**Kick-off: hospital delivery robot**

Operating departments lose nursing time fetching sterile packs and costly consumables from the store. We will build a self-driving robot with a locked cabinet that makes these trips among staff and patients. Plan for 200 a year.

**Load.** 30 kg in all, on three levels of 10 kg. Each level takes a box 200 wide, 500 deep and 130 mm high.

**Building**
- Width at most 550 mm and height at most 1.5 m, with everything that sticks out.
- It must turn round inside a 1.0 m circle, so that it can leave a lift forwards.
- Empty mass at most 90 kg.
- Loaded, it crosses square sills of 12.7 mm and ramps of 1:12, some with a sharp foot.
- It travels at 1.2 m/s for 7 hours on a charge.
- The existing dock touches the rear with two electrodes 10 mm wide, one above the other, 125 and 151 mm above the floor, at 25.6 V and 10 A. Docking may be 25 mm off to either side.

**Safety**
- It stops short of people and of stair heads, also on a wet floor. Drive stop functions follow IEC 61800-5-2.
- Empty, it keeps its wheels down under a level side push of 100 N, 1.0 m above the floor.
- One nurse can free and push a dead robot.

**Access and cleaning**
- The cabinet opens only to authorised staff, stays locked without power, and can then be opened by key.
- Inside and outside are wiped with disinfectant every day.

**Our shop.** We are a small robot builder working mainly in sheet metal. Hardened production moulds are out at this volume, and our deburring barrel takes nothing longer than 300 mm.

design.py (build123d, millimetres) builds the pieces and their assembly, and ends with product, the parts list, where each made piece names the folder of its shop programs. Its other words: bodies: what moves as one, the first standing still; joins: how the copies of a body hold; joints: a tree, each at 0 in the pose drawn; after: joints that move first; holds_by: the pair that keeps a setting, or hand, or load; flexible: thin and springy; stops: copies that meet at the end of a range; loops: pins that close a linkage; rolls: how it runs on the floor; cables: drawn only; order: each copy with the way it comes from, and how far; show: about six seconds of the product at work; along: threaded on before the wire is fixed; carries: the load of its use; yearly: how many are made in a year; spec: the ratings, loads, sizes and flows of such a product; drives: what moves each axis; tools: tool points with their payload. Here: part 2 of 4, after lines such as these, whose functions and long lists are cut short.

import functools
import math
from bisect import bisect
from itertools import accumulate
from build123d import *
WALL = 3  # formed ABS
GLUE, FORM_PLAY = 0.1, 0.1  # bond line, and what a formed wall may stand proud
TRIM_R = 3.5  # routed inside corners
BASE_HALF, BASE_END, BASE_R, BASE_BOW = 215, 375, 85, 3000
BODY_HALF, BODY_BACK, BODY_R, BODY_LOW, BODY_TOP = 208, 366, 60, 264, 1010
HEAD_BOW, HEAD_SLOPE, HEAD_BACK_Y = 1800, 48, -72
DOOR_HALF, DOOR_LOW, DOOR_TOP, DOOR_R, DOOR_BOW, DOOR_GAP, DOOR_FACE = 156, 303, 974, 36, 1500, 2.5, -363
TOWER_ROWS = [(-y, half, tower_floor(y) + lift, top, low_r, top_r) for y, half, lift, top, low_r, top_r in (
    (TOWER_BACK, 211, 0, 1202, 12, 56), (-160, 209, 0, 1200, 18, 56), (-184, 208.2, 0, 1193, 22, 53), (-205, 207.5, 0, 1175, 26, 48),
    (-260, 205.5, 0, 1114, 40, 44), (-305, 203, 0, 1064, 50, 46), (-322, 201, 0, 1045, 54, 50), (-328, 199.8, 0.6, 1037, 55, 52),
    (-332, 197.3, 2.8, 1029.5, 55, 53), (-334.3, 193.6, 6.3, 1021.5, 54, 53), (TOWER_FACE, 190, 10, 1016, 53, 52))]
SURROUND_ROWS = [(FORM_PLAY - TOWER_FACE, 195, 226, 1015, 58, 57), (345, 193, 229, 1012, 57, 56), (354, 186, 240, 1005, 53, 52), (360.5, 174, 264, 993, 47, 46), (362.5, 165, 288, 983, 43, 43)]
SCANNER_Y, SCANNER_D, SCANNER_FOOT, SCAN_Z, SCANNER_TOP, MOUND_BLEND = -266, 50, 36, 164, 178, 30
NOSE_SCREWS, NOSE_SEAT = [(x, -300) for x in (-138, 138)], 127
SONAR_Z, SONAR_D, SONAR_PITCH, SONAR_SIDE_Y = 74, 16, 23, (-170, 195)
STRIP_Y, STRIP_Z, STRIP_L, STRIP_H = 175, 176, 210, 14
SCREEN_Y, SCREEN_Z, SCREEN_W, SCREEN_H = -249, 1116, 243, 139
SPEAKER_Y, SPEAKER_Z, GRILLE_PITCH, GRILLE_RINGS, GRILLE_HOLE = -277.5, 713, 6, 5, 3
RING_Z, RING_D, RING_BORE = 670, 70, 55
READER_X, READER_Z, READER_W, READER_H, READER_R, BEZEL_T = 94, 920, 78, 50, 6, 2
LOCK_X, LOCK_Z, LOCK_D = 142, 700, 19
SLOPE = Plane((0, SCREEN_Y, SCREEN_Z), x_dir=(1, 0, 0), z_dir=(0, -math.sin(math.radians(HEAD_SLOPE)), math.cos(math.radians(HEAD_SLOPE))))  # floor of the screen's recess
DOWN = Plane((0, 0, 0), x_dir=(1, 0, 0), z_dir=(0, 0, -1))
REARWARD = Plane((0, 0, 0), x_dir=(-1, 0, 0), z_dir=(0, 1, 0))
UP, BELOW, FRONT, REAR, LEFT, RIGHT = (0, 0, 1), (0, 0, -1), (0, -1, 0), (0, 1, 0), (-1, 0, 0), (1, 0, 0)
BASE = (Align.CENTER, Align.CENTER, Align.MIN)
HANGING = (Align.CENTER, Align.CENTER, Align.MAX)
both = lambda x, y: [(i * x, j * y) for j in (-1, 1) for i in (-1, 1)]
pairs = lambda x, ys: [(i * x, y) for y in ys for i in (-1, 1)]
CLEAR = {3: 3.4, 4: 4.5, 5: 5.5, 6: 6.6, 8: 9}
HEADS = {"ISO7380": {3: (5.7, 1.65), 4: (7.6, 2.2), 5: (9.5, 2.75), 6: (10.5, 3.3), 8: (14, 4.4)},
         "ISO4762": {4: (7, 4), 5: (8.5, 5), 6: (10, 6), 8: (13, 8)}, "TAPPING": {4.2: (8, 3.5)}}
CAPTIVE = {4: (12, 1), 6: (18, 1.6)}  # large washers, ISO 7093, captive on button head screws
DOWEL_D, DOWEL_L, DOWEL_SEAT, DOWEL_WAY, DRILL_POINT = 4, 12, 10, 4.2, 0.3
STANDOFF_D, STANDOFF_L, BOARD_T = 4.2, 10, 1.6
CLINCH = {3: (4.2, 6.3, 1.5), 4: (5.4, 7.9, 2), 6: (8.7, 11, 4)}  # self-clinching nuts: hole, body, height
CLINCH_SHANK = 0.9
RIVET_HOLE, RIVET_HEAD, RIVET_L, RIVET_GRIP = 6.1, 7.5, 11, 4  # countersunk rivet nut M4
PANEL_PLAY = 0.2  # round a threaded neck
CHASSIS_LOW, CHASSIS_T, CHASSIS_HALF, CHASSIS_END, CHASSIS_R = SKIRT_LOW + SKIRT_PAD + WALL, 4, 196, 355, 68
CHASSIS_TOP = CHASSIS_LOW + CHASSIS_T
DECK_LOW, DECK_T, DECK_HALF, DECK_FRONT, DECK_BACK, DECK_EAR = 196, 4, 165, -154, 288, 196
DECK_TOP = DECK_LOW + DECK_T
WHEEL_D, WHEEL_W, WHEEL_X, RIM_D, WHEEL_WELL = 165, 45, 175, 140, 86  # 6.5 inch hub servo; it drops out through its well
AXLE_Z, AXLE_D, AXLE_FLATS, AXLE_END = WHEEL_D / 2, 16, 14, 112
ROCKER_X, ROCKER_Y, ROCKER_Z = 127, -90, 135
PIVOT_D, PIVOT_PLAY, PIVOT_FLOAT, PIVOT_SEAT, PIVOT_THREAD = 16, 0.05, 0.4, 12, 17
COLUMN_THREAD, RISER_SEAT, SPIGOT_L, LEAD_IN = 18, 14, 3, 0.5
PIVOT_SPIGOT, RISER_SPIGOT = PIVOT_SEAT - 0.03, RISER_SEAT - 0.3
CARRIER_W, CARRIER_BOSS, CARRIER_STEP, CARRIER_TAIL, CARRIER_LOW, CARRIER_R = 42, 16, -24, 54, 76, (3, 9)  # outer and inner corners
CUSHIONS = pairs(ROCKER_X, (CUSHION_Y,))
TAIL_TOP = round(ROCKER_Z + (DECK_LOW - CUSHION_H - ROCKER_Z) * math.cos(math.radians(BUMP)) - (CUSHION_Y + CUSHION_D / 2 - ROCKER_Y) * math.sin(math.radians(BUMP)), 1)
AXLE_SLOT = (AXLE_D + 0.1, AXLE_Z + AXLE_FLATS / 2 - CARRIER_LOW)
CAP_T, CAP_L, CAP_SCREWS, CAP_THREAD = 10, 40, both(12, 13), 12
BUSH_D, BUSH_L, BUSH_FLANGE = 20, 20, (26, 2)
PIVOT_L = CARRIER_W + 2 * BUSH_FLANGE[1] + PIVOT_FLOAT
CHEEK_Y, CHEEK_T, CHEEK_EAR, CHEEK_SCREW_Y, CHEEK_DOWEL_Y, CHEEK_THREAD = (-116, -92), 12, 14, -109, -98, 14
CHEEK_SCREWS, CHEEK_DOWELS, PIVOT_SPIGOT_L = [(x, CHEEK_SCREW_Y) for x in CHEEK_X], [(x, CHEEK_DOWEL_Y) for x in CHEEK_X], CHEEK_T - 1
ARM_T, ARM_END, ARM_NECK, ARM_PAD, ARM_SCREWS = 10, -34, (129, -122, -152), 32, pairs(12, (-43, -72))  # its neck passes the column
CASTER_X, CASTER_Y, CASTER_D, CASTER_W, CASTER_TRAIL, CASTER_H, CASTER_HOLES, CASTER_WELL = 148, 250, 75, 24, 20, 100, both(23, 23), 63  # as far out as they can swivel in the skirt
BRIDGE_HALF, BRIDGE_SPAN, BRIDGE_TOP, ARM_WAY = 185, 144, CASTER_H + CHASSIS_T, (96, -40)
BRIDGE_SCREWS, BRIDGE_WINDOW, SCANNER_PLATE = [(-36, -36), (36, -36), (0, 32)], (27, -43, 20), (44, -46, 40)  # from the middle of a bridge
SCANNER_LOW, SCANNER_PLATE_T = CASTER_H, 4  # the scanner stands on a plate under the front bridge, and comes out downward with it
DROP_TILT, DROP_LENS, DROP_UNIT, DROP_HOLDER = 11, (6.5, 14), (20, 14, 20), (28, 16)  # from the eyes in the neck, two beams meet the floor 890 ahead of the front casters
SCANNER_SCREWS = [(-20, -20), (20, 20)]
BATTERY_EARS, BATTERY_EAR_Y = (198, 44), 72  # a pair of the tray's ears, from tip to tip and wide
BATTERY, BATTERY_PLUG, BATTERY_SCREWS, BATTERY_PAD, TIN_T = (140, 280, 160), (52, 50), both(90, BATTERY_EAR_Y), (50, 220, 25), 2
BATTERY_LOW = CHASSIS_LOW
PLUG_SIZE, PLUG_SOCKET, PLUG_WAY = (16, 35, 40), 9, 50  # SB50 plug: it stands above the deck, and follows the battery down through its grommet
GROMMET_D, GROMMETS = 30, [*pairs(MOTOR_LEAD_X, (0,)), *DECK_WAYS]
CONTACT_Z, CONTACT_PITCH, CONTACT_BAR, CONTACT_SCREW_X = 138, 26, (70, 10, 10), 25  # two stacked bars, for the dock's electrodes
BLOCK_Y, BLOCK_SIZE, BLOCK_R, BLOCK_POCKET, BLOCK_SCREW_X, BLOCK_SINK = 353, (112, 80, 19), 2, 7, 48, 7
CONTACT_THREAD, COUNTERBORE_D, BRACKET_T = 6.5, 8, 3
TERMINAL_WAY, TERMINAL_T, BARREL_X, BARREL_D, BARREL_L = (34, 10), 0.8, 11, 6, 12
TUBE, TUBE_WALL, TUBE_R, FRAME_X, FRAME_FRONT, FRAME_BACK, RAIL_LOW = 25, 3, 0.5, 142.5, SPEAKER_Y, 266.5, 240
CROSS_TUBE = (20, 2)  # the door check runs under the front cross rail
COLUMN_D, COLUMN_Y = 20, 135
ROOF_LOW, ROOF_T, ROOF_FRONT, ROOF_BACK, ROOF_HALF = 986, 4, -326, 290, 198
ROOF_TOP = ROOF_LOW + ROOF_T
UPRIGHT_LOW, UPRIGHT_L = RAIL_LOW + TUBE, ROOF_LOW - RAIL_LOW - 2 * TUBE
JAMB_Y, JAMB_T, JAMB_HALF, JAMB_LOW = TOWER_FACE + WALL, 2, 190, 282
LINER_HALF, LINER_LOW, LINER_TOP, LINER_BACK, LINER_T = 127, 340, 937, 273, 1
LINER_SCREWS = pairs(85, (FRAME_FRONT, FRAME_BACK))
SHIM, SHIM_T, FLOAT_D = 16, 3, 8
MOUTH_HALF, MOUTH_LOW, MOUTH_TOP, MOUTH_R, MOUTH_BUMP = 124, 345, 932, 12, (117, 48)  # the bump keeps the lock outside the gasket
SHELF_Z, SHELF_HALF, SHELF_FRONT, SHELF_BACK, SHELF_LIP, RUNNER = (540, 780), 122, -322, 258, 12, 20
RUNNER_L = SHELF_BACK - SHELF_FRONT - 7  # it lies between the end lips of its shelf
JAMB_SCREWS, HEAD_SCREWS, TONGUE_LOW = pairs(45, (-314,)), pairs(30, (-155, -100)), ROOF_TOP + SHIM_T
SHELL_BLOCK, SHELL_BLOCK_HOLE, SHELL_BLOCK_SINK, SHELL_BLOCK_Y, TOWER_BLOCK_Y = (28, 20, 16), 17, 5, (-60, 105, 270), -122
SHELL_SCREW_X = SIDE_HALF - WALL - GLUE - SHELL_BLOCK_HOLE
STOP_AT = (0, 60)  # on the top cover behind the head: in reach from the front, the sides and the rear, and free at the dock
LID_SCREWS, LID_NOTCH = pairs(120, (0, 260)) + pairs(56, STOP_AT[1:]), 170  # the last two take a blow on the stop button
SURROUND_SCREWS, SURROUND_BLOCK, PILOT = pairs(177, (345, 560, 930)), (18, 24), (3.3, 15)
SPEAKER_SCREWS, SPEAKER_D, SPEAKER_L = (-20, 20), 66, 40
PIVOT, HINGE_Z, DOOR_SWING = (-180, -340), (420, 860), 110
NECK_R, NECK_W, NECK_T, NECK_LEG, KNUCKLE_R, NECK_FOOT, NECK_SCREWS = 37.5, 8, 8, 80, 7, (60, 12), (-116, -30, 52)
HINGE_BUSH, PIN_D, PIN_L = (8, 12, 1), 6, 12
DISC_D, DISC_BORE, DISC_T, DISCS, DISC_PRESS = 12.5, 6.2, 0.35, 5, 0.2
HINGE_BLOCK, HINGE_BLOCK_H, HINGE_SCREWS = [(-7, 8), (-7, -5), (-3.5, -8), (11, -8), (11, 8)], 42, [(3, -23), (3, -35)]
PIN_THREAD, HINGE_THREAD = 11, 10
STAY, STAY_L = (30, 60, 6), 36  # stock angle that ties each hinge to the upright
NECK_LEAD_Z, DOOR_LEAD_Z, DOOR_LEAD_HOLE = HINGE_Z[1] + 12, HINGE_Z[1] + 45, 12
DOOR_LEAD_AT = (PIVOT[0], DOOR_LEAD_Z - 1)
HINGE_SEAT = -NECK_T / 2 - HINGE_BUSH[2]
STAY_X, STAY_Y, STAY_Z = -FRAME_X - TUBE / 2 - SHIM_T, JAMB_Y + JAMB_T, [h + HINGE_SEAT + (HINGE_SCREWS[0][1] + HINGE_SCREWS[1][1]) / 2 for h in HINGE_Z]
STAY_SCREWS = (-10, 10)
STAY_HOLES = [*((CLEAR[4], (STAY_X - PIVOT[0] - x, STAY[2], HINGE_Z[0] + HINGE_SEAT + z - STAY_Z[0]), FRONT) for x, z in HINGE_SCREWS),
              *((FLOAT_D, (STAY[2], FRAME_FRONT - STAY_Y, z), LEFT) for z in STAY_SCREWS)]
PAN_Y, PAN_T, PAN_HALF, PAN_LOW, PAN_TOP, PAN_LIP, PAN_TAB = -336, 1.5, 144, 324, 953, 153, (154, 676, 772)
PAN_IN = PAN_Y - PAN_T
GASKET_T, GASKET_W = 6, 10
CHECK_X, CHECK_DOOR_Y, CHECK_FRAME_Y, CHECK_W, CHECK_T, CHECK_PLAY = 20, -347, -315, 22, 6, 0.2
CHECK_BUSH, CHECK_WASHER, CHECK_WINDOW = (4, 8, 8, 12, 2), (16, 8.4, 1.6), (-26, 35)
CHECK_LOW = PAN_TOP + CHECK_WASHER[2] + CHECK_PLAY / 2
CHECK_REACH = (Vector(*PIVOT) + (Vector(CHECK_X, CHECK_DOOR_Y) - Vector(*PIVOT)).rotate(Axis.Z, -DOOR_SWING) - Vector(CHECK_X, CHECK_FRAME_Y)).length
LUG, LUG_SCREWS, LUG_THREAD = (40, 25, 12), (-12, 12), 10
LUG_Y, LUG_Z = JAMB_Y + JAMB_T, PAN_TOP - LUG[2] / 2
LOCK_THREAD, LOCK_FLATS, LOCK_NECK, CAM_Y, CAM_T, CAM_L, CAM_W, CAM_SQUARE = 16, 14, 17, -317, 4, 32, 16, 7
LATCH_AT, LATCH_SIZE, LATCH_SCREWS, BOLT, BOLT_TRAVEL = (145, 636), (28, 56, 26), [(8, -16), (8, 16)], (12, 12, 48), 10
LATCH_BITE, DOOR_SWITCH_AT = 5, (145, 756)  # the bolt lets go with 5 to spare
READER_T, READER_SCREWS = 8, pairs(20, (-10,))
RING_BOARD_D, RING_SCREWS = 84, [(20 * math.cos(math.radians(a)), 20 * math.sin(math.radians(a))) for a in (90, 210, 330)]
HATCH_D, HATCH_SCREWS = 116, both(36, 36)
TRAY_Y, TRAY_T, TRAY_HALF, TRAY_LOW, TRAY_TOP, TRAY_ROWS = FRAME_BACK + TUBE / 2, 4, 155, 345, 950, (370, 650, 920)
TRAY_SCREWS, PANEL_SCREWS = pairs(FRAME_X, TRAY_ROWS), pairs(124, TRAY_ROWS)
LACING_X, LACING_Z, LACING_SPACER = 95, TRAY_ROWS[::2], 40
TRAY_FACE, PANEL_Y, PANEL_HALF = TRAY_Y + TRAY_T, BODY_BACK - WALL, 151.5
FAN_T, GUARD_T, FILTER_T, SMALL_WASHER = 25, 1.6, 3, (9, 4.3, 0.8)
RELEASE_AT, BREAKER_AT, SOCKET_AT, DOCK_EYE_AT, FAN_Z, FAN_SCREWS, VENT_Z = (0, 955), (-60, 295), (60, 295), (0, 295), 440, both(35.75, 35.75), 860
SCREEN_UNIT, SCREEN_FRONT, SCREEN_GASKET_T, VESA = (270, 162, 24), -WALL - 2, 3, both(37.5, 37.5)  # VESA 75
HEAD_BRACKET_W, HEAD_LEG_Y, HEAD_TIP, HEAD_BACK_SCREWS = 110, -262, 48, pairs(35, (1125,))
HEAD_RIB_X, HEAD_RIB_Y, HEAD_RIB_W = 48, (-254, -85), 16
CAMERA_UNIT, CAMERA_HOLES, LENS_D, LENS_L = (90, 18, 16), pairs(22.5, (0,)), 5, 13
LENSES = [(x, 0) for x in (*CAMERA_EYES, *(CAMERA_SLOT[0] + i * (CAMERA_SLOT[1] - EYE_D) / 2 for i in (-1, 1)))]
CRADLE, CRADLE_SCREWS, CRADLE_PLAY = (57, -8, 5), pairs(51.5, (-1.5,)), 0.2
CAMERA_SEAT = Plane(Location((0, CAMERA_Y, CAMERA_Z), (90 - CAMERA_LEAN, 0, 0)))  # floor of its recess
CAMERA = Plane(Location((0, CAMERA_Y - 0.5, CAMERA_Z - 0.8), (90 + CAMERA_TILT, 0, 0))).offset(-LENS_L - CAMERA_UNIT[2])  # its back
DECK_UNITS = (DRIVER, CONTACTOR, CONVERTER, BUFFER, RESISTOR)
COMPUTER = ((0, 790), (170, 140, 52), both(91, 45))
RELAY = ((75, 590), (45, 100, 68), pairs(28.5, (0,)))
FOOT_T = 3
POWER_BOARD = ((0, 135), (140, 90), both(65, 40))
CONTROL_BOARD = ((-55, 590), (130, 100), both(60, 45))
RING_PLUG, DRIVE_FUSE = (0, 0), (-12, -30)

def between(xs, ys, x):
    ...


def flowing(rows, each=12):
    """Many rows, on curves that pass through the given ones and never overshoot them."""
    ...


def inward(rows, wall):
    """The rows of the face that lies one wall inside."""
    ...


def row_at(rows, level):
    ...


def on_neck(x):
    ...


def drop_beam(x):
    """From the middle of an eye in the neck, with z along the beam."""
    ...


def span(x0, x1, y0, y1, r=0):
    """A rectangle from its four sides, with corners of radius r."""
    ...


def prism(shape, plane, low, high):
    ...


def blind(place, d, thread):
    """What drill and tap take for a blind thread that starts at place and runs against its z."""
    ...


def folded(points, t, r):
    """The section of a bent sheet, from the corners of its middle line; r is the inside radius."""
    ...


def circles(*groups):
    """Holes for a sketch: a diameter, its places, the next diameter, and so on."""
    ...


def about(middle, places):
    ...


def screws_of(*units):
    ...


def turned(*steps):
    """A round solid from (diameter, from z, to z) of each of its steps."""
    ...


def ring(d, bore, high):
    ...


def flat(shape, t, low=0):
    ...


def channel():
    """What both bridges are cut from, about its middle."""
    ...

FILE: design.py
def make_nose_bridge():
    """Carries the scanner and the nose of the cover; it is cut away where the rockers swing."""
    with BuildPart() as bridge:
        add(channel())
        with BuildSketch():
            add(circles(4, BRIDGE_SCREWS + about((0, CASTER_Y), NOSE_SCREWS)))
            add(span(-BRIDGE_WINDOW[0], *BRIDGE_WINDOW, 6))
            for i in (-1, 1):
                add(span(i * ARM_WAY[0], i * BASE_HALF, ARM_WAY[1], BRIDGE_SPAN, 10))
        extrude(amount=BRIDGE_TOP, mode=Mode.SUBTRACT)
    return bridge.part


def tapped_rod(thread, deep, *steps):
    """A turned rod, chamfered and tapped at both ends."""
    with BuildPart() as rod:
        add(turned(*steps))
        rims = rod.edges().filter_by(GeomType.CIRCLE).sort_by(Axis.Z)
        chamfer([rims[0], rims[-1]], LEAD_IN)
        add([blind(Plane(rim.arc_center, z_dir=way), thread, deep) for rim, way in ((rims[0], BELOW), (rims[-1], UP))], mode=Mode.SUBTRACT)
    return rod.part


def make_rocker_pin():
    """Its shoulders keep the two cheeks apart."""
    return tapped_rod(6, PIVOT_THREAD, (PIVOT_D - PIVOT_PLAY, 0, PIVOT_L), (PIVOT_SPIGOT, -PIVOT_SPIGOT_L, PIVOT_L + PIVOT_SPIGOT_L))


def make_column():
    return tapped_rod(8, COLUMN_THREAD, (COLUMN_D, 0, DECK_LOW - CHASSIS_TOP))


def make_riser():
    high = RAIL_LOW - DECK_TOP
    with BuildPart() as riser:
        add(turned((RISER_SPIGOT, -SPIGOT_L, 0), (COLUMN_D, 0, high)))
        rims = riser.edges().filter_by(GeomType.CIRCLE).sort_by(Axis.Z)
        chamfer([rims[0], rims[-1]], LEAD_IN)
        Cylinder(CLEAR[8] / 2, 2 * high, mode=Mode.SUBTRACT)
    return riser.part


def bore_rims(part, d):
    return [e for e in part.edges().filter_by(GeomType.CIRCLE) if e.is_closed and abs(e.radius - d / 2) < 0.01]


def carrier_outline():
    """In the carrier's middle plane."""
    front, top, seat = ROCKER_Y - CARRIER_BOSS, ROCKER_Z + CARRIER_BOSS, CASTER_H + ARM_T
    step, saddle = (CARRIER_STEP, seat), (CARRIER_STEP, TAIL_TOP)
    with BuildSketch() as shape:
        Polygon((front, seat), step, (CARRIER_STEP, CARRIER_LOW), (CARRIER_TAIL, CARRIER_LOW), (CARRIER_TAIL, TAIL_TOP), saddle, (ARM_SCREWS[0][1], top), (front, top), align=None)
        fillet([shape.vertices().sort_by_distance(corner)[0] for corner in (step, saddle)], CARRIER_R[1])
        fillet([v for v in shape.vertices() if round(v.X) in (front, CARRIER_TAIL) or round(v.Y) in (CARRIER_LOW, top)], CARRIER_R[0])
    return Plane.YZ * shape.sketch


def make_wheel_carrier():
    """The rocker's rear half: the axle's slot and the pivot's bore lie in one piece."""
    with BuildPart() as carrier:
        extrude(carrier_outline(), CARRIER_W / 2, both=True)
        with BuildSketch(Plane.YZ):
            add(circles(BUSH_D, [(ROCKER_Y, ROCKER_Z)]))
            add(span(-AXLE_SLOT[0] / 2, AXLE_SLOT[0] / 2, CARRIER_LOW, CARRIER_LOW + AXLE_SLOT[1]))  # takes the motor's shaft by its flats
        extrude(amount=CARRIER_W / 2, both=True, mode=Mode.SUBTRACT)
        chamfer(bore_rims(carrier.part, BUSH_D), LEAD_IN)
        add([blind(Plane((x, y, z), z_dir=BELOW), 5, CAP_THREAD) for places, z in ((CAP_SCREWS, CARRIER_LOW), (ARM_SCREWS, CASTER_H + ARM_T)) for x, y in places], mode=Mode.SUBTRACT)
    return carrier.part


def make_rocker_arm():
    """The rocker's front half, on the right; turned over, it is the left."""
    inner, outer, (neck, near, far) = ROCKER_X - CARRIER_W / 2, ROCKER_X + CARRIER_W / 2, ARM_NECK
    back, front = ARM_PAD - CASTER_Y, -ARM_PAD - CASTER_Y
    with BuildPart() as arm:
        with BuildSketch() as shape:
            Polygon((inner, ARM_END), (inner, back), (CASTER_X - ARM_PAD, front), (CASTER_X + ARM_PAD, front), (CASTER_X + ARM_PAD, back),
                    (neck, far), (neck, near), (outer, near + 10), (outer, ARM_END), align=None)
            fillet(shape.vertices(), 6)
            add(circles(CLEAR[5], about((ROCKER_X, 0), ARM_SCREWS), 6, about((CASTER_X, -CASTER_Y), CASTER_HOLES)), mode=Mode.SUBTRACT)
        extrude(amount=ARM_T / 2, both=True)
    return arm.part


def cheek_outline():
    with BuildSketch() as shape:
        add(span(*CHEEK_Y, CHASSIS_TOP, DECK_LOW))
        add(circles(2 * CHEEK_EAR, [(ROCKER_Y, ROCKER_Z)]))
        fillet([v for v in shape.vertices() if abs(v.X - CHEEK_Y[1]) < 0.01 and abs(v.Y - ROCKER_Z) < 2 * CHEEK_EAR], 7)
    return Plane.YZ * shape.sketch


def make_rocker_cheek():
    """Stands between chassis and deck, and takes one end of the rocker's pin."""
    with BuildPart() as cheek:
        extrude(cheek_outline(), CHEEK_T / 2, both=True)
        with Locations(Plane((0, ROCKER_Y, ROCKER_Z), z_dir=RIGHT)):
            Cylinder(PIVOT_SEAT / 2, CHEEK_T, mode=Mode.SUBTRACT)
        chamfer(bore_rims(cheek.part, PIVOT_SEAT), LEAD_IN)
        add([blind(Plane((0, CHEEK_SCREW_Y, z), z_dir=way), 6, CHEEK_THREAD) for z, way in ((CHASSIS_TOP, BELOW), (DECK_LOW, UP))], mode=Mode.SUBTRACT)
        with Locations((0, CHEEK_DOWEL_Y, CHASSIS_TOP)):
            Cylinder(DOWEL_D / 2, DOWEL_SEAT, align=BASE, mode=Mode.SUBTRACT)
            with Locations((0, 0, DOWEL_SEAT)):
                Cone(DOWEL_D / 2, 0, DRILL_POINT * DOWEL_D, align=BASE, mode=Mode.SUBTRACT)
    return cheek.part


def make_axle_cap():
    with BuildPart() as cap:
        with BuildSketch():
            RectangleRounded(CARRIER_W, CAP_L, 4)
            add(circles(CLEAR[5], CAP_SCREWS), mode=Mode.SUBTRACT)
        extrude(amount=CAP_T)
    return cap.part


def make_sensor_holder():
    """A wedge that is bonded behind an eye in the neck; z runs along the beam."""
    with BuildPart() as holder:
        with BuildSketch():
            RectangleRounded(*DROP_HOLDER, 2)
            Circle(DROP_LENS[0] / 2 + GLUE, mode=Mode.SUBTRACT)
        extrude(amount=DROP_LENS[1], both=True)
        split(bisect_by=Plane(drop_beam(0).location.inverse() * on_neck(0).offset(-WALL - GLUE).location), keep=Keep.BOTTOM)
    return holder.part


def make_deck_plate():
    with BuildPart() as deck:
        with BuildSketch(Plane.XY.offset(DECK_LOW)) as shape:
            add(span(-DECK_HALF, DECK_HALF, DECK_FRONT, DECK_BACK))
            for y in SHELL_BLOCK_Y:
                add(span(-DECK_EAR, DECK_EAR, y - 18, y + 18))
            fillet(shape.vertices(), 6)
            add(circles(CLEAR[6], CHEEK_SCREWS, 6, CUSHIONS, RISER_SEAT, both(FRAME_X, COLUMN_Y), STANDOFF_D, screws_of(POWER_BOARD),
                        4, pairs(SHELL_SCREW_X, SHELL_BLOCK_Y) + screws_of(*DECK_UNITS), GROMMET_D, GROMMETS, PLUG_WAY, [BATTERY_PLUG]), mode=Mode.SUBTRACT)
        extrude(amount=DECK_T)
    return deck.part


def make_battery_tray():
    """Four lips hold the battery. Its ears lie at the sides, which keeps it short enough to be tumbled."""
    x, y, z, lip, relief = BATTERY[0] / 2 + TIN_T, BATTERY[1] / 2 + TIN_T, BATTERY_LOW - TIN_T / 2, 25, 2 * TIN_T
    side, end = BATTERY_EAR_Y - BATTERY_EARS[1] / 2 - relief, x - 1.5 * TIN_T - relief
    with BuildPart() as tray:
        add(prism(folded([(-x, z + lip), (-x, z), (x, z), (x, z + lip)], TIN_T, TIN_T), Plane.XZ, -side, side))
        add(prism(folded([(-y, z + lip), (-y, z), (y, z), (y, z + lip)], TIN_T, TIN_T), Plane.YZ, -end, end))
        with BuildSketch(Plane.XY.offset(BATTERY_LOW)):  # ears under the chassis plate
            with GridLocations(1, 2 * BATTERY_EAR_Y, 1, 2):
                RectangleRounded(*BATTERY_EARS, 4)
            add(circles(CLEAR[4], BATTERY_SCREWS), mode=Mode.SUBTRACT)
        extrude(amount=-TIN_T)
    return tray.part


def make_battery_pad():
    """Hangs under the deck; the battery squeezes it to 16."""
    with BuildPart() as pad:
        with BuildSketch():
            RectangleRounded(*BATTERY_PAD[:2], 4)
        extrude(amount=BATTERY_PAD[2])
    return pad.part


def make_scanner_plate():
    with BuildPart() as plate:
        with BuildSketch():
            add(span(-SCANNER_PLATE[0], *SCANNER_PLATE, 6))
            add(circles(CLEAR[4], BRIDGE_SCREWS, CLEAR[3], about((0, SCANNER_Y + CASTER_Y), SCANNER_SCREWS)), mode=Mode.SUBTRACT)
        extrude(amount=SCANNER_PLATE_T)
    return plate.part


def contact_feet():
    return [(-x, CASTER_Y - y) for x, y in BRIDGE_SCREWS]


def make_contact_bracket():
    y, z = BLOCK_Y - CHASSIS_T / 2, BRIDGE_TOP + CHASSIS_T / 2
    with BuildPart() as bracket:
        add(prism(folded([(contact_feet()[-1][1] - 10, z), (y, z), (y, CONTACT_Z + 33)], CHASSIS_T, CHASSIS_T), Plane.YZ, -60, 60))
        add(flat(circles(CLEAR[4], contact_feet()), CHASSIS_T, BRIDGE_TOP), mode=Mode.SUBTRACT)
        with BuildSketch(REARWARD.offset(BLOCK_Y)):
            add(span(-36, 36, CONTACT_Z - 20, CONTACT_Z + 20, 5))
            add(circles(4, pairs(BLOCK_SCREW_X, (CONTACT_Z,))))
        extrude(amount=-CHASSIS_T, mode=Mode.SUBTRACT)
    return bracket.part


def bar_pockets():
    with BuildSketch() as pockets:
        with GridLocations(1, CONTACT_PITCH, 1, 2):
            SlotCenterToCenter(CONTACT_BAR[0], CONTACT_BAR[1] + 0.4)
    return pockets.sketch


def terminal_ways():
    with BuildSketch() as ways:
        with GridLocations(1, CONTACT_PITCH, 1, 2):
            SlotOverall(*TERMINAL_WAY)
    return ways.sketch


def make_contact_block():
    with BuildPart() as block:
        with BuildSketch():
            RectangleRounded(*BLOCK_SIZE[:2], BLOCK_R)
            add(circles(CLEAR[4], both(CONTACT_SCREW_X, CONTACT_PITCH / 2)), mode=Mode.SUBTRACT)
            add(terminal_ways(), mode=Mode.SUBTRACT)
        extrude(amount=BLOCK_SIZE[2])
        add(flat(bar_pockets(), BLOCK_POCKET, BLOCK_SIZE[2] - BLOCK_POCKET), mode=Mode.SUBTRACT)
        with Locations([(x, y, BLOCK_SIZE[2]) for x, y in pairs(BLOCK_SCREW_X, (0,))]):
            CounterBoreHole(CLEAR[4] / 2, COUNTERBORE_D / 2, BLOCK_SINK)
    return block.part


def make_contact_bar():
    with BuildPart() as bar:
        Box(*CONTACT_BAR, align=BASE)
        add([blind(DOWN.shift_origin((x, 0, 0)), 4, CONTACT_THREAD) for x in (-CONTACT_SCREW_X, 0, CONTACT_SCREW_X)], mode=Mode.SUBTRACT)  # the middle one takes the lead
    return bar.part


# ---------------------------------------------------------------- frame
def tube(length, holes=(), size=TUBE, wall=TUBE_WALL):
    """Square tube along z, about its middle. A hole is (diameter, z, the way that its wall faces)."""
    with BuildPart() as length_of_tube:
        with BuildSketch():
            RectangleRounded(size, size, TUBE_R)
            Rectangle(size - 2 * wall, size - 2 * wall, mode=Mode.SUBTRACT)
        extrude(amount=length / 2, both=True)
        for d, z, way in holes:
            with Locations(Plane((0, 0, z), z_dir=way)):
                Cylinder(d / 2, size, align=BASE, mode=Mode.SUBTRACT)
                if d == RIVET_HOLE:
                    with Locations((0, 0, size / 2)):
                        Cone(d / 2, RIVET_HEAD / 2, (RIVET_HEAD - d) / 2, align=HANGING, mode=Mode.SUBTRACT)
    return length_of_tube.part


RAIL_L, RAIL_MID, CROSS_L, UPRIGHT_MID = FRAME_BACK - FRAME_FRONT + TUBE, (FRAME_BACK + FRAME_FRONT) / 2, 2 * FRAME_X - TUBE, UPRIGHT_LOW + UPRIGHT_L / 2
TUBES = {"Bottom rail": (RAIL_L, [(d, y - RAIL_MID, way) for y in (-COLUMN_Y, COLUMN_Y) for d, way in ((CLEAR[8], LEFT), (15, RIGHT))]),
         "Top rail": (RAIL_L, []),
         "Floor rail": (CROSS_L, [(d, x, way) for x, _ in LINER_SCREWS[:2] for d, way in ((FLOAT_D, RIGHT), (15, LEFT))]),
         "Cross rail": (CROSS_L, []),
         "Front upright": (UPRIGHT_L, [(d, SPEAKER_Z + z - UPRIGHT_MID, way) for z in SPEAKER_SCREWS for d, way in ((CLEAR[4], RIGHT), (9, LEFT))]
                           + [(RIVET_HOLE, h + z - UPRIGHT_MID, RIGHT) for h in STAY_Z for z in STAY_SCREWS]),
         "Rear upright": (UPRIGHT_L, [(RIVET_HOLE, z - UPRIGHT_MID, REAR) for z in TRAY_ROWS])}


def make_bottom_rail():
    return tube(*TUBES["Bottom rail"])


def make_top_rail():
    return tube(*TUBES["Top rail"])


def make_floor_rail():
    return tube(*TUBES["Floor rail"])


def make_cross_rail():
    return tube(*TUBES["Cross rail"], *CROSS_TUBE)


def make_front_upright():
    return tube(*TUBES["Front upright"])


def make_rear_upright():
    return tube(*TUBES["Rear upright"])


def tower_blocks():
    """Where the two blocks lie on the tower's leaning sides. They are bonded in a jig that seats in the screen's window."""
    half = lambda y: row_at(TOWER_ROWS, -y)[1]
    lean = math.degrees(math.atan2(half(TOWER_BLOCK_Y + 10) - half(TOWER_BLOCK_Y - 10), 20))
    return [Location((i * (half(TOWER_BLOCK_Y) - WALL - GLUE - SHELL_BLOCK_HOLE), TOWER_BLOCK_Y, ROOF_TOP), (0, 0, 90 - i * (90 + lean))) for i in (-1, 1)]


def make_roof_plate():
    with BuildPart() as roof:
        with BuildSketch(Plane.XY.offset(ROOF_LOW)) as shape:
            add(span(-FRAME_X - 20, FRAME_X + 20, ROOF_FRONT, ROOF_BACK))
            add(span(-ROOF_HALF, ROOF_HALF, TOWER_BLOCK_Y - 20, SHELL_BLOCK_Y[0] + 20))
            for y in SHELL_BLOCK_Y[1:]:
                add(span(-ROOF_HALF, ROOF_HALF, y - 20, y + 20))
            fillet(shape.vertices(), 6)
            for ends in ((-50, STOP_AT[1] - 20), (STOP_AT[1] + 20, 185)):
                add(span(-90, 90, *ends, 20), mode=Mode.SUBTRACT)
            add(circles(4, JAMB_SCREWS + HEAD_SCREWS + LID_SCREWS + pairs(SHELL_SCREW_X, SHELL_BLOCK_Y)), mode=Mode.SUBTRACT)
            with Locations([tuple(p.position)[:2] for p in tower_blocks()]):  # slots: fore and aft, the jamb places the tower
                SlotCenterToCenter(6, CLEAR[4], rotation=90, mode=Mode.SUBTRACT)
        extrude(amount=ROOF_T)
    return roof.part


def make_electronics_tray():
    with BuildPart() as tray:
        with BuildSketch(Plane.XZ.offset(-TRAY_FACE)):
            add(span(-TRAY_HALF, TRAY_HALF, TRAY_LOW, TRAY_TOP, 6))
            add(span(-105, 105, TRAY_LOW + 45, 510, 20), mode=Mode.SUBTRACT)
            add(circles(CLEAR[4], TRAY_SCREWS, 4, screws_of(COMPUTER) + screws_of(RELAY) + PANEL_SCREWS + pairs(LACING_X, LACING_Z), STANDOFF_D, screws_of(CONTROL_BOARD)), mode=Mode.SUBTRACT)
        extrude(amount=TRAY_T)
    return tray.part


def make_lacing_bar():
    """The leads that rise behind the tray are tied to it, so that no plug carries their weight."""
    with BuildPart() as bar:
        with BuildSketch():
            RectangleRounded(2 * LACING_X + 30, 16, 4)
            add(circles(CLEAR[4], pairs(LACING_X, (0,))), mode=Mode.SUBTRACT)
            with GridLocations(16, 1, 11, 1):
                SlotOverall(8, 3, rotation=90, mode=Mode.SUBTRACT)
        extrude(amount=TIN_T)
    return bar.part


def make_head_bracket():
    half = BRACKET_T / 2
    slope = SLOPE.offset(SCREEN_FRONT - SCREEN_UNIT[2] - half)
    knee, tip = (slope.from_local_coords((0, v, 0)) for v in ((HEAD_LEG_Y - slope.origin.Y) / slope.y_dir.Y, HEAD_TIP))
    back, floor = HEAD_BACK_Y - WALL - half, ROOF_TOP + half
    with BuildPart() as bracket:
        add(prism(folded([(tip.Y, tip.Z), (knee.Y, knee.Z), (knee.Y, floor), (back, floor), (back, HEAD_BACK_SCREWS[0][1] + 12)], BRACKET_T, BRACKET_T), Plane.YZ, -HEAD_BRACKET_W / 2, HEAD_BRACKET_W / 2))
        add(prism(circles(CLEAR[4], VESA), slope, -half, half), mode=Mode.SUBTRACT)
        with BuildSketch(Plane.XY.offset(ROOF_TOP)):  # slots, to set the screen against its gasket
            with Locations(HEAD_SCREWS):
                SlotCenterToCenter(5, CLEAR[4], rotation=90)
        extrude(amount=BRACKET_T, mode=Mode.SUBTRACT)
        add(prism(circles(CLINCH[4][0], HEAD_BACK_SCREWS), REARWARD, back - half, back + half), mode=Mode.SUBTRACT)
    return bracket.part


def make_head_rib():
    """Welded into the head bracket, it props the screen's seat from the foot."""
    under, (front, back), floor = SLOPE.offset(SCREEN_FRONT - SCREEN_UNIT[2] - BRACKET_T), HEAD_RIB_Y, ROOF_TOP + BRACKET_T
    knee, tip = (under.from_local_coords((0, v, 0)) for v in ((front - under.origin.Y) / under.y_dir.Y, HEAD_TIP))
    with BuildPart() as rib:
        with BuildSketch(Plane.YZ):
            plate = Polygon((front, floor), (back, floor), (back, floor + 10), (tip.Y, tip.Z), (knee.Y, knee.Z), align=None)
            window = offset(plate, -HEAD_RIB_W, mode=Mode.PRIVATE).face()
            add(window.fillet_2d(5, window.vertices()), mode=Mode.SUBTRACT)
        extrude(amount=BRACKET_T / 2, both=True)
    return rib.part

def make_camera_cradle():
    """In the camera's axes. It is bonded behind the recess on two pins through the eyes, so the camera goes with the shell."""
    with BuildPart() as cradle:
        with BuildSketch():
            add(span(-CRADLE[0], *CRADLE, 2))
            add(circles(LENS_D + 2 * CRADLE_PLAY, LENSES), mode=Mode.SUBTRACT)
        extrude(amount=CAMERA_UNIT[2] + 2 * LENS_L)
        split(bisect_by=Plane(CAMERA.location.inverse() * CAMERA_SEAT.offset(-WALL - GLUE).location), keep=Keep.BOTTOM)
        Box(CAMERA_UNIT[0] + 1, CAMERA_UNIT[1], CAMERA_UNIT[2] + 0.5, align=BASE, mode=Mode.SUBTRACT)
        add(flat(circles(PILOT[0], CRADLE_SCREWS), PILOT[1]), mode=Mode.SUBTRACT)
    return cradle.part


def make_camera_bracket():
    """A strap across the backs of camera and cradle."""
    with BuildPart() as bracket:
        with BuildSketch():
            RectangleRounded(2 * CRADLE[0] + 2, -2 * CRADLE[1], 2)
            add(circles(CLEAR[3], CAMERA_HOLES, CLEAR[5], CRADLE_SCREWS), mode=Mode.SUBTRACT)
        extrude(amount=-TIN_T)
    return bracket.part


def make_screen_gasket():
    with BuildPart() as gasket:
        with BuildSketch():
            RectangleRounded(SCREEN_W + 13, SCREEN_H + 13, 6)
            RectangleRounded(SCREEN_W + 1, SCREEN_H + 1, TRIM_R, mode=Mode.SUBTRACT)
        extrude(amount=SCREEN_GASKET_T)
    return gasket.part


def make_rear_panel():  # of metal: the robot is pushed by it
    with BuildPart() as panel:
        with BuildSketch(Plane.XZ.offset(-BODY_BACK)):
            add(span(-PANEL_HALF, PANEL_HALF, BODY_LOW, BODY_TOP, 2))
            add(circles(CLEAR[4], PANEL_SCREWS + about((0, FAN_Z), FAN_SCREWS), 12 + PANEL_PLAY, [BREAKER_AT], 16 + PANEL_PLAY, [SOCKET_AT, DOCK_EYE_AT, RELEASE_AT]), mode=Mode.SUBTRACT)
            for z, length in ((FAN_Z, 58), (VENT_Z, 160)):
                with Locations((0, z)), GridLocations(1, 9, 1, 7):
                    SlotOverall(length, 4, mode=Mode.SUBTRACT)
        extrude(amount=WALL)
    return panel.part


def make_shell_block():
    """The hole is on z; the face that is bonded looks along x."""
    with BuildPart() as block:
        with Locations((SHELL_BLOCK_HOLE - SHELL_BLOCK[0] / 2, 0, 0)):
            Box(*SHELL_BLOCK, align=BASE)
        with Locations((0, 0, SHELL_BLOCK[2])):
            CounterBoreHole(CLEAR[4] / 2, COUNTERBORE_D / 2, SHELL_BLOCK_SINK)
    return block.part


def make_tower_block():
    """Like a shell block, for a tapping screw that comes up through the roof plate."""
    with BuildPart() as block:
        with Locations((SHELL_BLOCK_HOLE - SHELL_BLOCK[0] / 2, 0, 0)):
            Box(*SHELL_BLOCK, align=BASE)
        Hole(PILOT[0] / 2)
    return block.part


def surround_crown():
    """Points across the surround's hollow, from a screw in the jamb."""
    hollow = [(half - SURROUND_SCREWS[1][0], level + JAMB_Y) for level, half, *_ in inward(flowing(SURROUND_ROWS), WALL + GLUE)][::-1]
    return [(u, between(*zip(*hollow), u)) for u in (SURROUND_BLOCK[0] * (k / 6 - 0.5) for k in range(7))]


def make_surround_block():
    """Fills the surround's hollow at one screw; z runs forward from the jamb."""
    crown = surround_crown()
    with BuildPart() as block:
        with BuildSketch(Plane.XZ):
            with BuildLine():
                Spline(crown)
                Polyline(crown[0], (crown[0][0], 0), (crown[-1][0], 0), crown[-1])
            make_face()
        extrude(amount=SURROUND_BLOCK[1] / 2, both=True)
        Cylinder(PILOT[0] / 2, PILOT[1], align=BASE, mode=Mode.SUBTRACT)
    return block.part


# ---------------------------------------------------------------- cabinet
def liner_half(way):
    """One wall, and the ceiling (way 1) or the floor (way -1)."""
    near, far = (LINER_TOP, LINER_LOW)[::way]
    x, z = way * (LINER_HALF - LINER_T / 2), near - way * LINER_T / 2
    return prism(folded([(x, far + way * LINER_T), (x, z), (-way * LINER_HALF, z)], LINER_T, 1.5), Plane.XZ, -LINER_BACK, -JAMB_Y - JAMB_T)


def make_liner_top():
    return liner_half(1)


def make_liner_bottom():
    with BuildPart() as liner:
        add(liner_half(-1))
        add(flat(circles(CLINCH[4][0], LINER_SCREWS), LINER_T, LINER_LOW), mode=Mode.SUBTRACT)
    return liner.part


def make_liner_back():
    return prism(span(-LINER_HALF, LINER_HALF, LINER_LOW, LINER_TOP, 2), REARWARD, LINER_BACK, LINER_BACK + LINER_T)


def make_shelf_runner():
    """Its wall face is x = 0, its top z = 0."""
    half = LINER_T / 2
    return prism(folded([(-RUNNER, -half), (-half, -half), (-half, -RUNNER)], LINER_T, 1.5), Plane.XZ, -RUNNER_L / 2, RUNNER_L / 2)


def make_shelf():
    """Its end lips hook down over the ends of the runners: it must be lifted before it can be drawn out."""
    x, y, z, bend = SHELF_HALF - LINER_T / 2, (SHELF_BACK - SHELF_FRONT - LINER_T) / 2, LINER_T / 2, 1.5 + LINER_T / 2
    with BuildPart() as shelf:
        add(prism(folded([(-x, SHELF_LIP), (-x, z), (x, z), (x, SHELF_LIP)], LINER_T, 1.5), Plane.XZ, bend + 2 - y, y - bend - 2))
        for end in (-y, y):
            add(prism(folded([(0, z), (end, z), (end, -SHELF_LIP)], LINER_T, 1.5), Plane.YZ, bend + 2 - x, x - bend - 2))
    return shelf.part


def mouth(grow=0):
    with BuildSketch() as shape:
        add(span(-MOUTH_HALF - grow, MOUTH_HALF + grow, MOUTH_LOW - grow, MOUTH_TOP + grow, MOUTH_R + grow))
        add(span(MOUTH_BUMP[0] + grow, JAMB_HALF, LOCK_Z - MOUTH_BUMP[1] - 4 + grow, LOCK_Z + MOUTH_BUMP[1] + 4 - grow), mode=Mode.SUBTRACT)
        fillet([v for v in shape.vertices() if abs(v.Y - LOCK_Z) < 2 * MOUTH_BUMP[1] and v.X > 0], 3)
    return shape.sketch


def make_jamb_plate():
    y, z, tongue = JAMB_Y + JAMB_T / 2, TONGUE_LOW + JAMB_T / 2, JAMB_SCREWS[1][0] + 15
    with BuildPart() as jamb:
        with BuildSketch(Plane.XZ.offset(-JAMB_Y)):
            add(span(-JAMB_HALF, JAMB_HALF, JAMB_LOW, ROOF_LOW, 30))
            add(mouth(), mode=Mode.SUBTRACT)
            for h in HINGE_Z:  # for the goosenecks and the door's lead
                add(span(-JAMB_HALF - 10, PIVOT[0] + NECK_R + NECK_W / 2 + 1.5, h - NECK_T / 2 - 1, h + 20, 2), mode=Mode.SUBTRACT)
                add(circles(CLEAR[4], about((PIVOT[0], h + HINGE_SEAT), HINGE_SCREWS)), mode=Mode.SUBTRACT)
            add(span(LOCK_X - 11.5, LOCK_X + 11.5, LOCK_Z - CAM_L - 4, LOCK_Z + CAM_L + 4, 5), mode=Mode.SUBTRACT)
            add(circles(CLEAR[4], SURROUND_SCREWS + about(LATCH_AT, LATCH_SCREWS), 12 + PANEL_PLAY, [DOOR_SWITCH_AT], DOOR_LEAD_HOLE, [DOOR_LEAD_AT]), mode=Mode.SUBTRACT)
            add(span(*CHECK_WINDOW, CHECK_LOW - 1.2, CHECK_LOW + CHECK_T + 1.2, 1), mode=Mode.SUBTRACT)
            add(circles(CLEAR[4], [(CHECK_X + x, LUG_Z) for x in LUG_SCREWS]), mode=Mode.SUBTRACT)
            with Locations(pairs(tongue + 1.5, (ROOF_LOW,))):  # bend reliefs
                SlotOverall(7, 3, rotation=90, mode=Mode.SUBTRACT)
        extrude(amount=-JAMB_T)
        add(prism(folded([(y, ROOF_LOW - 10), (y, z), (JAMB_SCREWS[0][1] + 9, z)], JAMB_T, JAMB_T), Plane.YZ, -tongue, tongue))
        add(flat(circles(FLOAT_D, JAMB_SCREWS + [(CHECK_X, CHECK_FRAME_Y)]), JAMB_T, TONGUE_LOW), mode=Mode.SUBTRACT)  # the third passes the driver to the door check
    return jamb.part


def make_cabinet_shim():
    """Its slot is open to -y, so that it slides round a screw that is already started."""
    with BuildPart() as shim:
        with BuildSketch():
            RectangleRounded(SHIM, SHIM, 2)
            SlotCenterPoint((0, -SHIM / 2), (0, 0), CLEAR[4], mode=Mode.SUBTRACT)
        extrude(amount=SHIM_T)
    return shim.part


# ---------------------------------------------------------------- door
def make_door_pan():
    half, clear = PAN_T / 2, 3 * PAN_T + 2
    back, lip, x = PAN_Y - half, DOOR_FACE + WALL - 0.05 + half, PAN_HALF - half
    left = [PAN_LOW + 16, *(h + dz for h in HINGE_Z for dz in (-6, 16)), PAN_TOP - 16]
    right = [PAN_LOW + 16, *PAN_TAB[1:], PAN_TOP - 16]
    with BuildPart() as pan:
        with BuildSketch(Plane.XZ.offset(-PAN_Y)):
            add(span(clear - PAN_HALF, PAN_HALF - clear, PAN_LOW + clear, PAN_TOP - clear))
            add(span(0, PAN_TAB[0], PAN_TAB[1] + 4, PAN_TAB[2] - 4, 3))
        extrude(amount=PAN_T)
        for way, ends in ((-1, left), (1, right)):  # flanges with a lip, which is bonded to the skin
            for low, high in zip(ends[::2], ends[1::2]):
                add(flat(folded([(0, back), (way * x, back), (way * x, lip), (way * PAN_LIP, lip)], PAN_T, PAN_T), high - low, low))
        add(prism(folded([(lip, PAN_LOW + half), (back, PAN_LOW + half), (back, PAN_TOP - half), (lip, PAN_TOP - half)], PAN_T, PAN_T), Plane.YZ, clear - PAN_HALF, PAN_HALF - clear))
        with BuildSketch(Plane.XZ.offset(-PAN_Y)):
            with Locations((LOCK_X, LOCK_Z)):  # double-D hole of a 16 mm cam lock
                Circle(LOCK_THREAD / 2 + 0.15)
                Rectangle(LOCK_FLATS + 0.3, LOCK_D, mode=Mode.INTERSECT)
            add(circles(CLEAR[4], [(u, h) for u in NECK_SCREWS for h in HINGE_Z], CLEAR[3], about((READER_X, READER_Z), READER_SCREWS),
                        RING_BOARD_D + 6, [(0, RING_Z)], CLINCH[3][0], about((0, RING_Z), HATCH_SCREWS)))
        extrude(amount=PAN_T, mode=Mode.SUBTRACT)
        add(flat(circles(CLINCH[4][0], [(CHECK_X, CHECK_DOOR_Y)]), PAN_T, PAN_TOP - PAN_T), mode=Mode.SUBTRACT)
    return pan.part


def make_ring_hatch():  # the ring's board comes out of the bonded door on it
    with BuildPart() as hatch:
        with BuildSketch():
            Circle(HATCH_D / 2)
            add(circles(CLEAR[3], HATCH_SCREWS, STANDOFF_D, RING_SCREWS), mode=Mode.SUBTRACT)
        extrude(amount=PAN_T)
    return hatch.part


def make_door_check():
    """Its eye is on z; the far end of its slot stops the door."""
    start, end = CHECK_FRAME_Y - CHECK_DOOR_Y - 6, CHECK_REACH - CHECK_PLAY
    with BuildPart() as link:
        with BuildSketch():
            SlotCenterPoint((0, (end + 3) / 2), (0, 0), CHECK_W)
            Circle(CHECK_BUSH[1] / 2 + CHECK_PLAY, mode=Mode.SUBTRACT)
            SlotCenterPoint((0, (start + end) / 2), (0, end), CHECK_BUSH[1] + 2 * CHECK_PLAY, mode=Mode.SUBTRACT)
        extrude(amount=CHECK_T)
    return link.part


def make_check_lug():
    """About the middle of the face that lies on the jamb."""
    with BuildPart() as lug:
        Box(*LUG, align=(Align.CENTER, Align.MIN, Align.CENTER))
        add([blind(Plane((x, 0, 0), z_dir=FRONT), 4, LUG_THREAD) for x in LUG_SCREWS], mode=Mode.SUBTRACT)
        with Locations((0, CHECK_FRAME_Y - LUG_Y, 0)):
            Cylinder(2, LUG[2], mode=Mode.SUBTRACT)
    return lug.part


def make_door_gasket():
    with BuildPart() as gasket:
        with BuildSketch():
            add(mouth(1 + GASKET_W))
            add(mouth(1), mode=Mode.SUBTRACT)
        extrude(amount=GASKET_T)
    return gasket.part


def make_gooseneck():
    """About its pivot, as it lies with the door shut."""
    foot = PAN_IN - PIVOT[1]
    with BuildPart() as neck:
        with BuildSketch() as shape:
            Circle(NECK_R + NECK_W / 2)
            Circle(NECK_R - NECK_W / 2, mode=Mode.SUBTRACT)
            with Locations(Rot(0, 0, NECK_LEG)):
                add(span(-2 * NECK_R, 2 * NECK_R, NECK_W / 2, 2 * NECK_R), mode=Mode.SUBTRACT)
            add(span(-2 * NECK_R, 2 * NECK_R, -2 * NECK_R, foot - NECK_FOOT[1]), mode=Mode.SUBTRACT)
            with Locations(Rot(0, 0, NECK_LEG)):
                add(span(0, NECK_R, -NECK_W / 2, NECK_W / 2))
            add(span(NECK_R, NECK_FOOT[0] - PIVOT[0], foot - NECK_FOOT[1], foot))
            Circle(KNUCKLE_R)
            Circle(HINGE_BUSH[0] / 2, mode=Mode.SUBTRACT)
        extrude(amount=NECK_T / 2, both=True)
        with Locations([Plane((x - PIVOT[0], foot, 0), z_dir=REAR) for x in NECK_SCREWS]):
            Cylinder(2, NECK_FOOT[1], align=HANGING, mode=Mode.SUBTRACT)
    return neck.part


def hinge_block_outline():
    with BuildSketch() as shape:
        Polygon(*HINGE_BLOCK, align=None)
        fillet(shape.vertices(), 1.5)
    return shape.sketch


def make_hinge_block():
    """Its top is z = 0, with the pin on z."""
    with BuildPart() as block:
        add(flat(hinge_block_outline(), HINGE_BLOCK_H, -HINGE_BLOCK_H))
        add(blind(Plane.XY, 5, PIN_THREAD), mode=Mode.SUBTRACT)
        add([blind(Plane((x, HINGE_BLOCK[0][1], z), z_dir=REAR), 4, HINGE_THREAD) for x, z in HINGE_SCREWS], mode=Mode.SUBTRACT)
    return block.part


def make_hinge_stay():
    """Its corner is on z; the short leg lies behind the jamb, the long one on the upright."""
    with BuildPart() as stay:
        with BuildSketch():
            add(span(0, STAY[0], 0, STAY[2]))
            add(span(0, STAY[2], 0, STAY[1]))
        extrude(amount=STAY_L / 2, both=True)
        for d, at, way in STAY_HOLES:
            with Locations(Plane(at, z_dir=way)):
                Cylinder(d / 2, STAY[2], align=BASE, mode=Mode.SUBTRACT)
    return stay.part


def make_lock_cam():
    with BuildPart() as cam:
        with BuildSketch():
            add(span(-CAM_W / 2, CAM_W / 2, -CAM_L, CAM_W / 2, 3))
            Rectangle(CAM_SQUARE + 0.2, CAM_SQUARE + 0.2, mode=Mode.SUBTRACT)
        extrude(amount=CAM_T)
    return cam.part


def make_ring_diffuser():
    return ring(RING_D, RING_BORE, WALL)


def make_ring_cap():
    return turned((RING_BORE - 2 * GLUE, 0, WALL))


def make_reader_bezel():
    with BuildPart() as bezel:
        with BuildSketch():
            RectangleRounded(READER_W + 2 * BEZEL_T, READER_H + 2 * BEZEL_T, READER_R + BEZEL_T)
            RectangleRounded(READER_W, READER_H, READER_R, mode=Mode.SUBTRACT)
        extrude(amount=PAN_IN - READER_T - DOOR_FACE + 2)
    return bezel.part


def make_side_diffuser():
    with BuildPart() as diffuser:
        with BuildSketch():
            RectangleRounded(STRIP_L, STRIP_H, 1)
        extrude(amount=2 * WALL)
    return diffuser.part


# ---------------------------------------------------------------- boards
def board(unit, *pegs):
    with BuildPart() as bare:
        with BuildSketch():
            RectangleRounded(*unit[1], 3)
            add(circles(3.2, unit[2]), mode=Mode.SUBTRACT)
            for at in pegs:
                add(circles(2.4, [at]), mode=Mode.SUBTRACT)
        extrude(amount=BOARD_T)
    return bare.part


def make_power_board():
    return board(POWER_BOARD, DRIVE_FUSE)


def make_control_board():
    return board(CONTROL_BOARD)


def make_ring_board():
    with BuildPart() as bare:
        with BuildSketch():
            Circle(RING_BOARD_D / 2)
            add(circles(3.2, RING_SCREWS), mode=Mode.SUBTRACT)
        extrude(amount=BOARD_T)
    return bare.part


# ---------------------------------------------------------------- bought parts
@functools.cache
def make_screw(kind, d, length):
    across, high = HEADS[kind][d]
    with BuildPart() as screw:
        with BuildSketch(Plane.XZ):
            with BuildLine():
                Polyline((0, high), (0, -length), (0.39 * d, -length), (d / 2, 0.12 * d - length), (d / 2, 0), (across / 2, 0))
                if kind == "ISO4762":
                    Polyline((across / 2, 0), (across / 2, 0.9 * high), (0.45 * across, high), (0, high))
                else:
                    RadiusArc((across / 2, 0), (0.21 * across, high), -0.5 * across)
                    Line((0.21 * across, high), (0, high))
            make_face()
        revolve(axis=Axis.Z)
        with BuildSketch(Plane.XY.offset(high)):
            RegularPolygon(0.17 * across, 6, major_radius=False)
        extrude(amount=-0.55 * high, mode=Mode.SUBTRACT)
    return screw.part


def make_washer_screw(d, length):
    """Its captive washer bears on z = 0."""
    across, t = CAPTIVE[d]
    with BuildPart() as screw:
        Cylinder(across / 2, t, align=BASE)
        with Locations((0, 0, t)):
            add(make_screw("ISO7380", d, length))
    return screw.part


def make_dowel():
    with BuildPart() as dowel:
        Cylinder(DOWEL_D / 2, DOWEL_L, align=BASE)
        chamfer(dowel.edges().filter_by(GeomType.CIRCLE), 0.4)
    return dowel.part


def hexagon(flats, bore, high):
    with BuildPart() as nut:
        with BuildSketch():
            RegularPolygon(flats / 2, 6, major_radius=False, rotation=30)
            Circle(bore / 2, mode=Mode.SUBTRACT)
        extrude(amount=high)
    return nut.part


def make_clinch_nut(d):
    """Its body stands on z = 0, its shank in the sheet below."""
    hole, body, high = CLINCH[d]
    with BuildPart() as nut:
        add(turned((hole, -CLINCH_SHANK, 0), (body, 0, high)))
        Cylinder(d / 2, 2 * high, mode=Mode.SUBTRACT)
    return nut.part


def make_rivet_nut():
    with BuildPart() as nut:
        Cylinder(RIVET_HOLE / 2, RIVET_L, align=HANGING)
        Cone(RIVET_HOLE / 2, RIVET_HEAD / 2, (RIVET_HEAD - RIVET_HOLE) / 2, align=HANGING)
        add(turned((4, -RIVET_L, -RIVET_GRIP), (CLEAR[4], -RIVET_GRIP, 0)), mode=Mode.SUBTRACT)
    return nut.part


def make_lock_nut():
    """ISO 10511 M4."""
    with BuildPart() as nut:
        add(hexagon(7, 4, 3.2))
        with Locations((0, 0, 3.2)):
            add(ring(6.4, 4, 1.8))
    return nut.part


def make_spacer(length):
    """Hexagon spacer M4, its stud below z = 0."""
    with BuildPart() as spacer:
        with BuildSketch():
            RegularPolygon(3.5, 6, major_radius=False)
        extrude(amount=length)
        Cylinder(2, 7, align=HANGING)
        with Locations((0, 0, length)):
            Cylinder(2, 10, align=HANGING, mode=Mode.SUBTRACT)
    return spacer.part


def make_bush(bore, d, length, flange, flange_t):
    """Its flange lies above z = 0."""
    with BuildPart() as bush:
        add(turned((d, -length, 0), (flange, 0, flange_t)))
        Cylinder((bore + 0.06) / 2, 3 * length, mode=Mode.SUBTRACT)
    return bush.part


def make_hinge_spring():
    """The discs lie rim to rim and bore to bore; the lowest rim is on z = 0."""
    high = (PIN_L - HINGE_BUSH[2] - NECK_T + DISC_PRESS) / DISCS
    with BuildPart() as stack:
        with BuildSketch(Plane.XZ):
            for k in range(DISCS):
                low, top = (DISC_D / 2, DISC_BORE / 2)[::(-1) ** k]
                corners = [(low, k * high), (low, k * high + DISC_T), (top, (k + 1) * high), (top, (k + 1) * high - DISC_T)]
                Polygon(*corners[::(-1) ** k], align=None)
                add(span(low, low - (-1) ** k * DISC_T, max(k * high - DISC_T / 2, 0), k * high + DISC_T / 2))  # the flat on which it bears
        revolve(axis=Axis.Z)
    return stack.part


def make_grommet(hole, wall):
    """The wall lies from z = 0 up."""
    with BuildPart() as grommet:
        add(turned((hole + 3, -1.5, 0), (hole, 0, wall), (hole + 3, wall, wall + 1.5)))
        Cylinder(hole / 2 - 2.5, 4 * wall, mode=Mode.SUBTRACT)
    return grommet.part


def make_hub_stator():
    """The wheel's middle is the origin; the hollow shaft runs to -z, its flats face x."""
    root, end = ROCKER_X + CARRIER_W / 2 - WHEEL_X, AXLE_END - WHEEL_X
    with BuildPart() as stator:
        add(turned((AXLE_D, end, root)))
        Box(AXLE_FLATS, 2 * AXLE_D, 4 * WHEEL_X, mode=Mode.INTERSECT)
        add(turned((20, root, 19), (80, -16.5, -10), (124, -10, 13)))  # journals, brake and encoder, wound core
        add(turned((9, end, root)), mode=Mode.SUBTRACT)
    return stator.part


def make_hub_rotor():
    with BuildPart() as rotor:
        Cylinder(RIM_D / 2, WHEEL_W)
        add(turned((125, -17, 14), (20.05, -WHEEL_W, 19.1)), mode=Mode.SUBTRACT)
        with Locations((0, 0, WHEEL_W / 2 - 2)):
            add(ring(RIM_D - 24, 50, 2), mode=Mode.SUBTRACT)
    return rotor.part


def make_tyre():
    with BuildPart() as tyre:
        Cylinder(WHEEL_D / 2, WHEEL_W)
        fillet(tyre.edges().filter_by(GeomType.CIRCLE), 7)
        Cylinder(RIM_D / 2, WHEEL_W, mode=Mode.SUBTRACT)
    return tyre.part


def make_caster_plate():
    with BuildPart() as plate:
        with BuildSketch(Plane.XY.offset(CASTER_H)):
            RectangleRounded(60, 60, 6)
            add(circles(CLEAR[6], CASTER_HOLES), mode=Mode.SUBTRACT)
        extrude(amount=-4)
        add(turned((44, 90, CASTER_H - 4), (12, 82, 90), (20, 79, 82)))  # ball race and kingpin
    return plate.part


def make_caster_fork():
    with BuildPart() as fork:
        with BuildSketch(Plane.YZ):
            Polygon((-14, 86), (CASTER_TRAIL - 8, CASTER_D / 2 - 5), (CASTER_TRAIL + 9, CASTER_D / 2), (20, 86), align=None)
            with Locations((CASTER_TRAIL, CASTER_D / 2)):
                Circle(9.5)
        extrude(amount=CASTER_W / 2 + 3.5, both=True)
        Box(CASTER_W + 1, 4 * CASTER_D, 2 * 82.05, mode=Mode.SUBTRACT)
        add(turned((48, 82.05, 89.95)))
        Cylinder(6.03, 2 * CASTER_H, mode=Mode.SUBTRACT)
        with Locations(Plane((0, CASTER_TRAIL, CASTER_D / 2), z_dir=RIGHT)):
            Cylinder(4, CASTER_W + 11)
    return fork.part


def make_caster_wheel():
    with BuildPart() as wheel:
        Cylinder(CASTER_D / 2, CASTER_W)
        fillet(wheel.edges().filter_by(GeomType.CIRCLE), 5)
        Cylinder(4.03, CASTER_W, mode=Mode.SUBTRACT)
    return wheel.part


def make_battery():
    with BuildPart() as battery:
        Box(*BATTERY, align=BASE)
        fillet(battery.edges(), 5)
        with Locations((*BATTERY_PLUG, BATTERY[2])):
            Box(*PLUG_SIZE[:2], PLUG_SOCKET, align=BASE)  # keyed socket
    return battery.part


def make_battery_plug():
    with BuildPart() as plug:
        Box(*PLUG_SIZE, align=BASE)
        fillet(plug.edges().filter_by(Axis.Z), 2)
    return plug.part


def make_ring_terminal():
    """Its eye lies on z = 0; the barrel stands up beside the screw's head."""
    with BuildPart() as terminal:
        with BuildSketch():
            SlotCenterPoint((BARREL_X / 2, 0), (0, 0), 8)
            Circle(SMALL_WASHER[1] / 2, mode=Mode.SUBTRACT)
        extrude(amount=TERMINAL_T)
        with Locations((BARREL_X, 0)):
            Cylinder(BARREL_D / 2, BARREL_L, align=BASE)
    return terminal.part


def make_box(unit, fins=0):
    """A bought box on two foot flanges, with a row of sockets at each end."""
    _, (w, l, h), holes = unit
    with BuildPart() as box:
        with BuildSketch():
            RectangleRounded(2 * holes[-1][0] + 12, l, 3)
            add(circles(CLEAR[4], holes), mode=Mode.SUBTRACT)
        extrude(amount=FOOT_T)
        with BuildSketch():
            RectangleRounded(w, l, 3)
        extrude(amount=h)
        with Locations((0, 0, h / 2)):
            Box(w - 14, l + 12, 14)
        if fins:
            with Locations((0, 0, h)), GridLocations(w / (fins + 1), 1, fins, 1):
                Box(4, l, 8, align=HANGING, mode=Mode.SUBTRACT)
    return box.part


def tapped_from_below(places, d, depth):
    with BuildPart() as holes:
        with Locations(places):
            Cylinder(d / 2, depth, align=BASE)
    return holes.part


def make_scanner():
    eye = SCAN_Z - SCANNER_LOW
    with BuildPart() as scanner:
        with BuildSketch():
            RectangleRounded(SCANNER_D, SCANNER_D, 5)
        extrude(amount=SCANNER_FOOT)
        with Locations((0, 0, SCANNER_FOOT)):
            Cone(SCANNER_D / 2, SCANNER_D / 2 - 2, SCANNER_TOP - SCANNER_LOW - SCANNER_FOOT, align=BASE)
        add(turned((38, eye - 14, eye + 10), (6.05, 0, eye)), mode=Mode.SUBTRACT)
        add(tapped_from_below(SCANNER_SCREWS, 3, 6), mode=Mode.SUBTRACT)
    return scanner.part


def make_scanner_mirror():
    eye = SCAN_Z - SCANNER_LOW
    with BuildPart() as mirror_:
        add(turned((6, 2, eye - 12), (22, eye - 13, eye + 9.9)))
        split(bisect_by=Plane((0, 0, eye), z_dir=(0, -1, 1)), keep=Keep.BOTTOM)
    return mirror_.part


def make_sonar():
    """Two cans; z = 0 is the skirt's outer face."""
    with BuildPart() as sonar:
        with Locations((0, 0, -WALL - 1)):
            Box(46, 22, 10, align=HANGING)
            with GridLocations(SONAR_PITCH, 1, 2, 1):
                Cylinder(SONAR_D / 2 - 0.05, WALL + 1.5, align=BASE)
        with GridLocations(SONAR_PITCH, 1, 2, 1):
            add(ring(12, 6, 1), mode=Mode.SUBTRACT)
    return sonar.part


def make_drop_sensor():
    """Its lens is at z = 0."""
    with BuildPart() as sensor:
        Cylinder(DROP_LENS[0] / 2, DROP_LENS[1], align=HANGING)
        with Locations((0, 0, -DROP_LENS[1])):
            Box(*DROP_UNIT, align=HANGING)
    return sensor.part
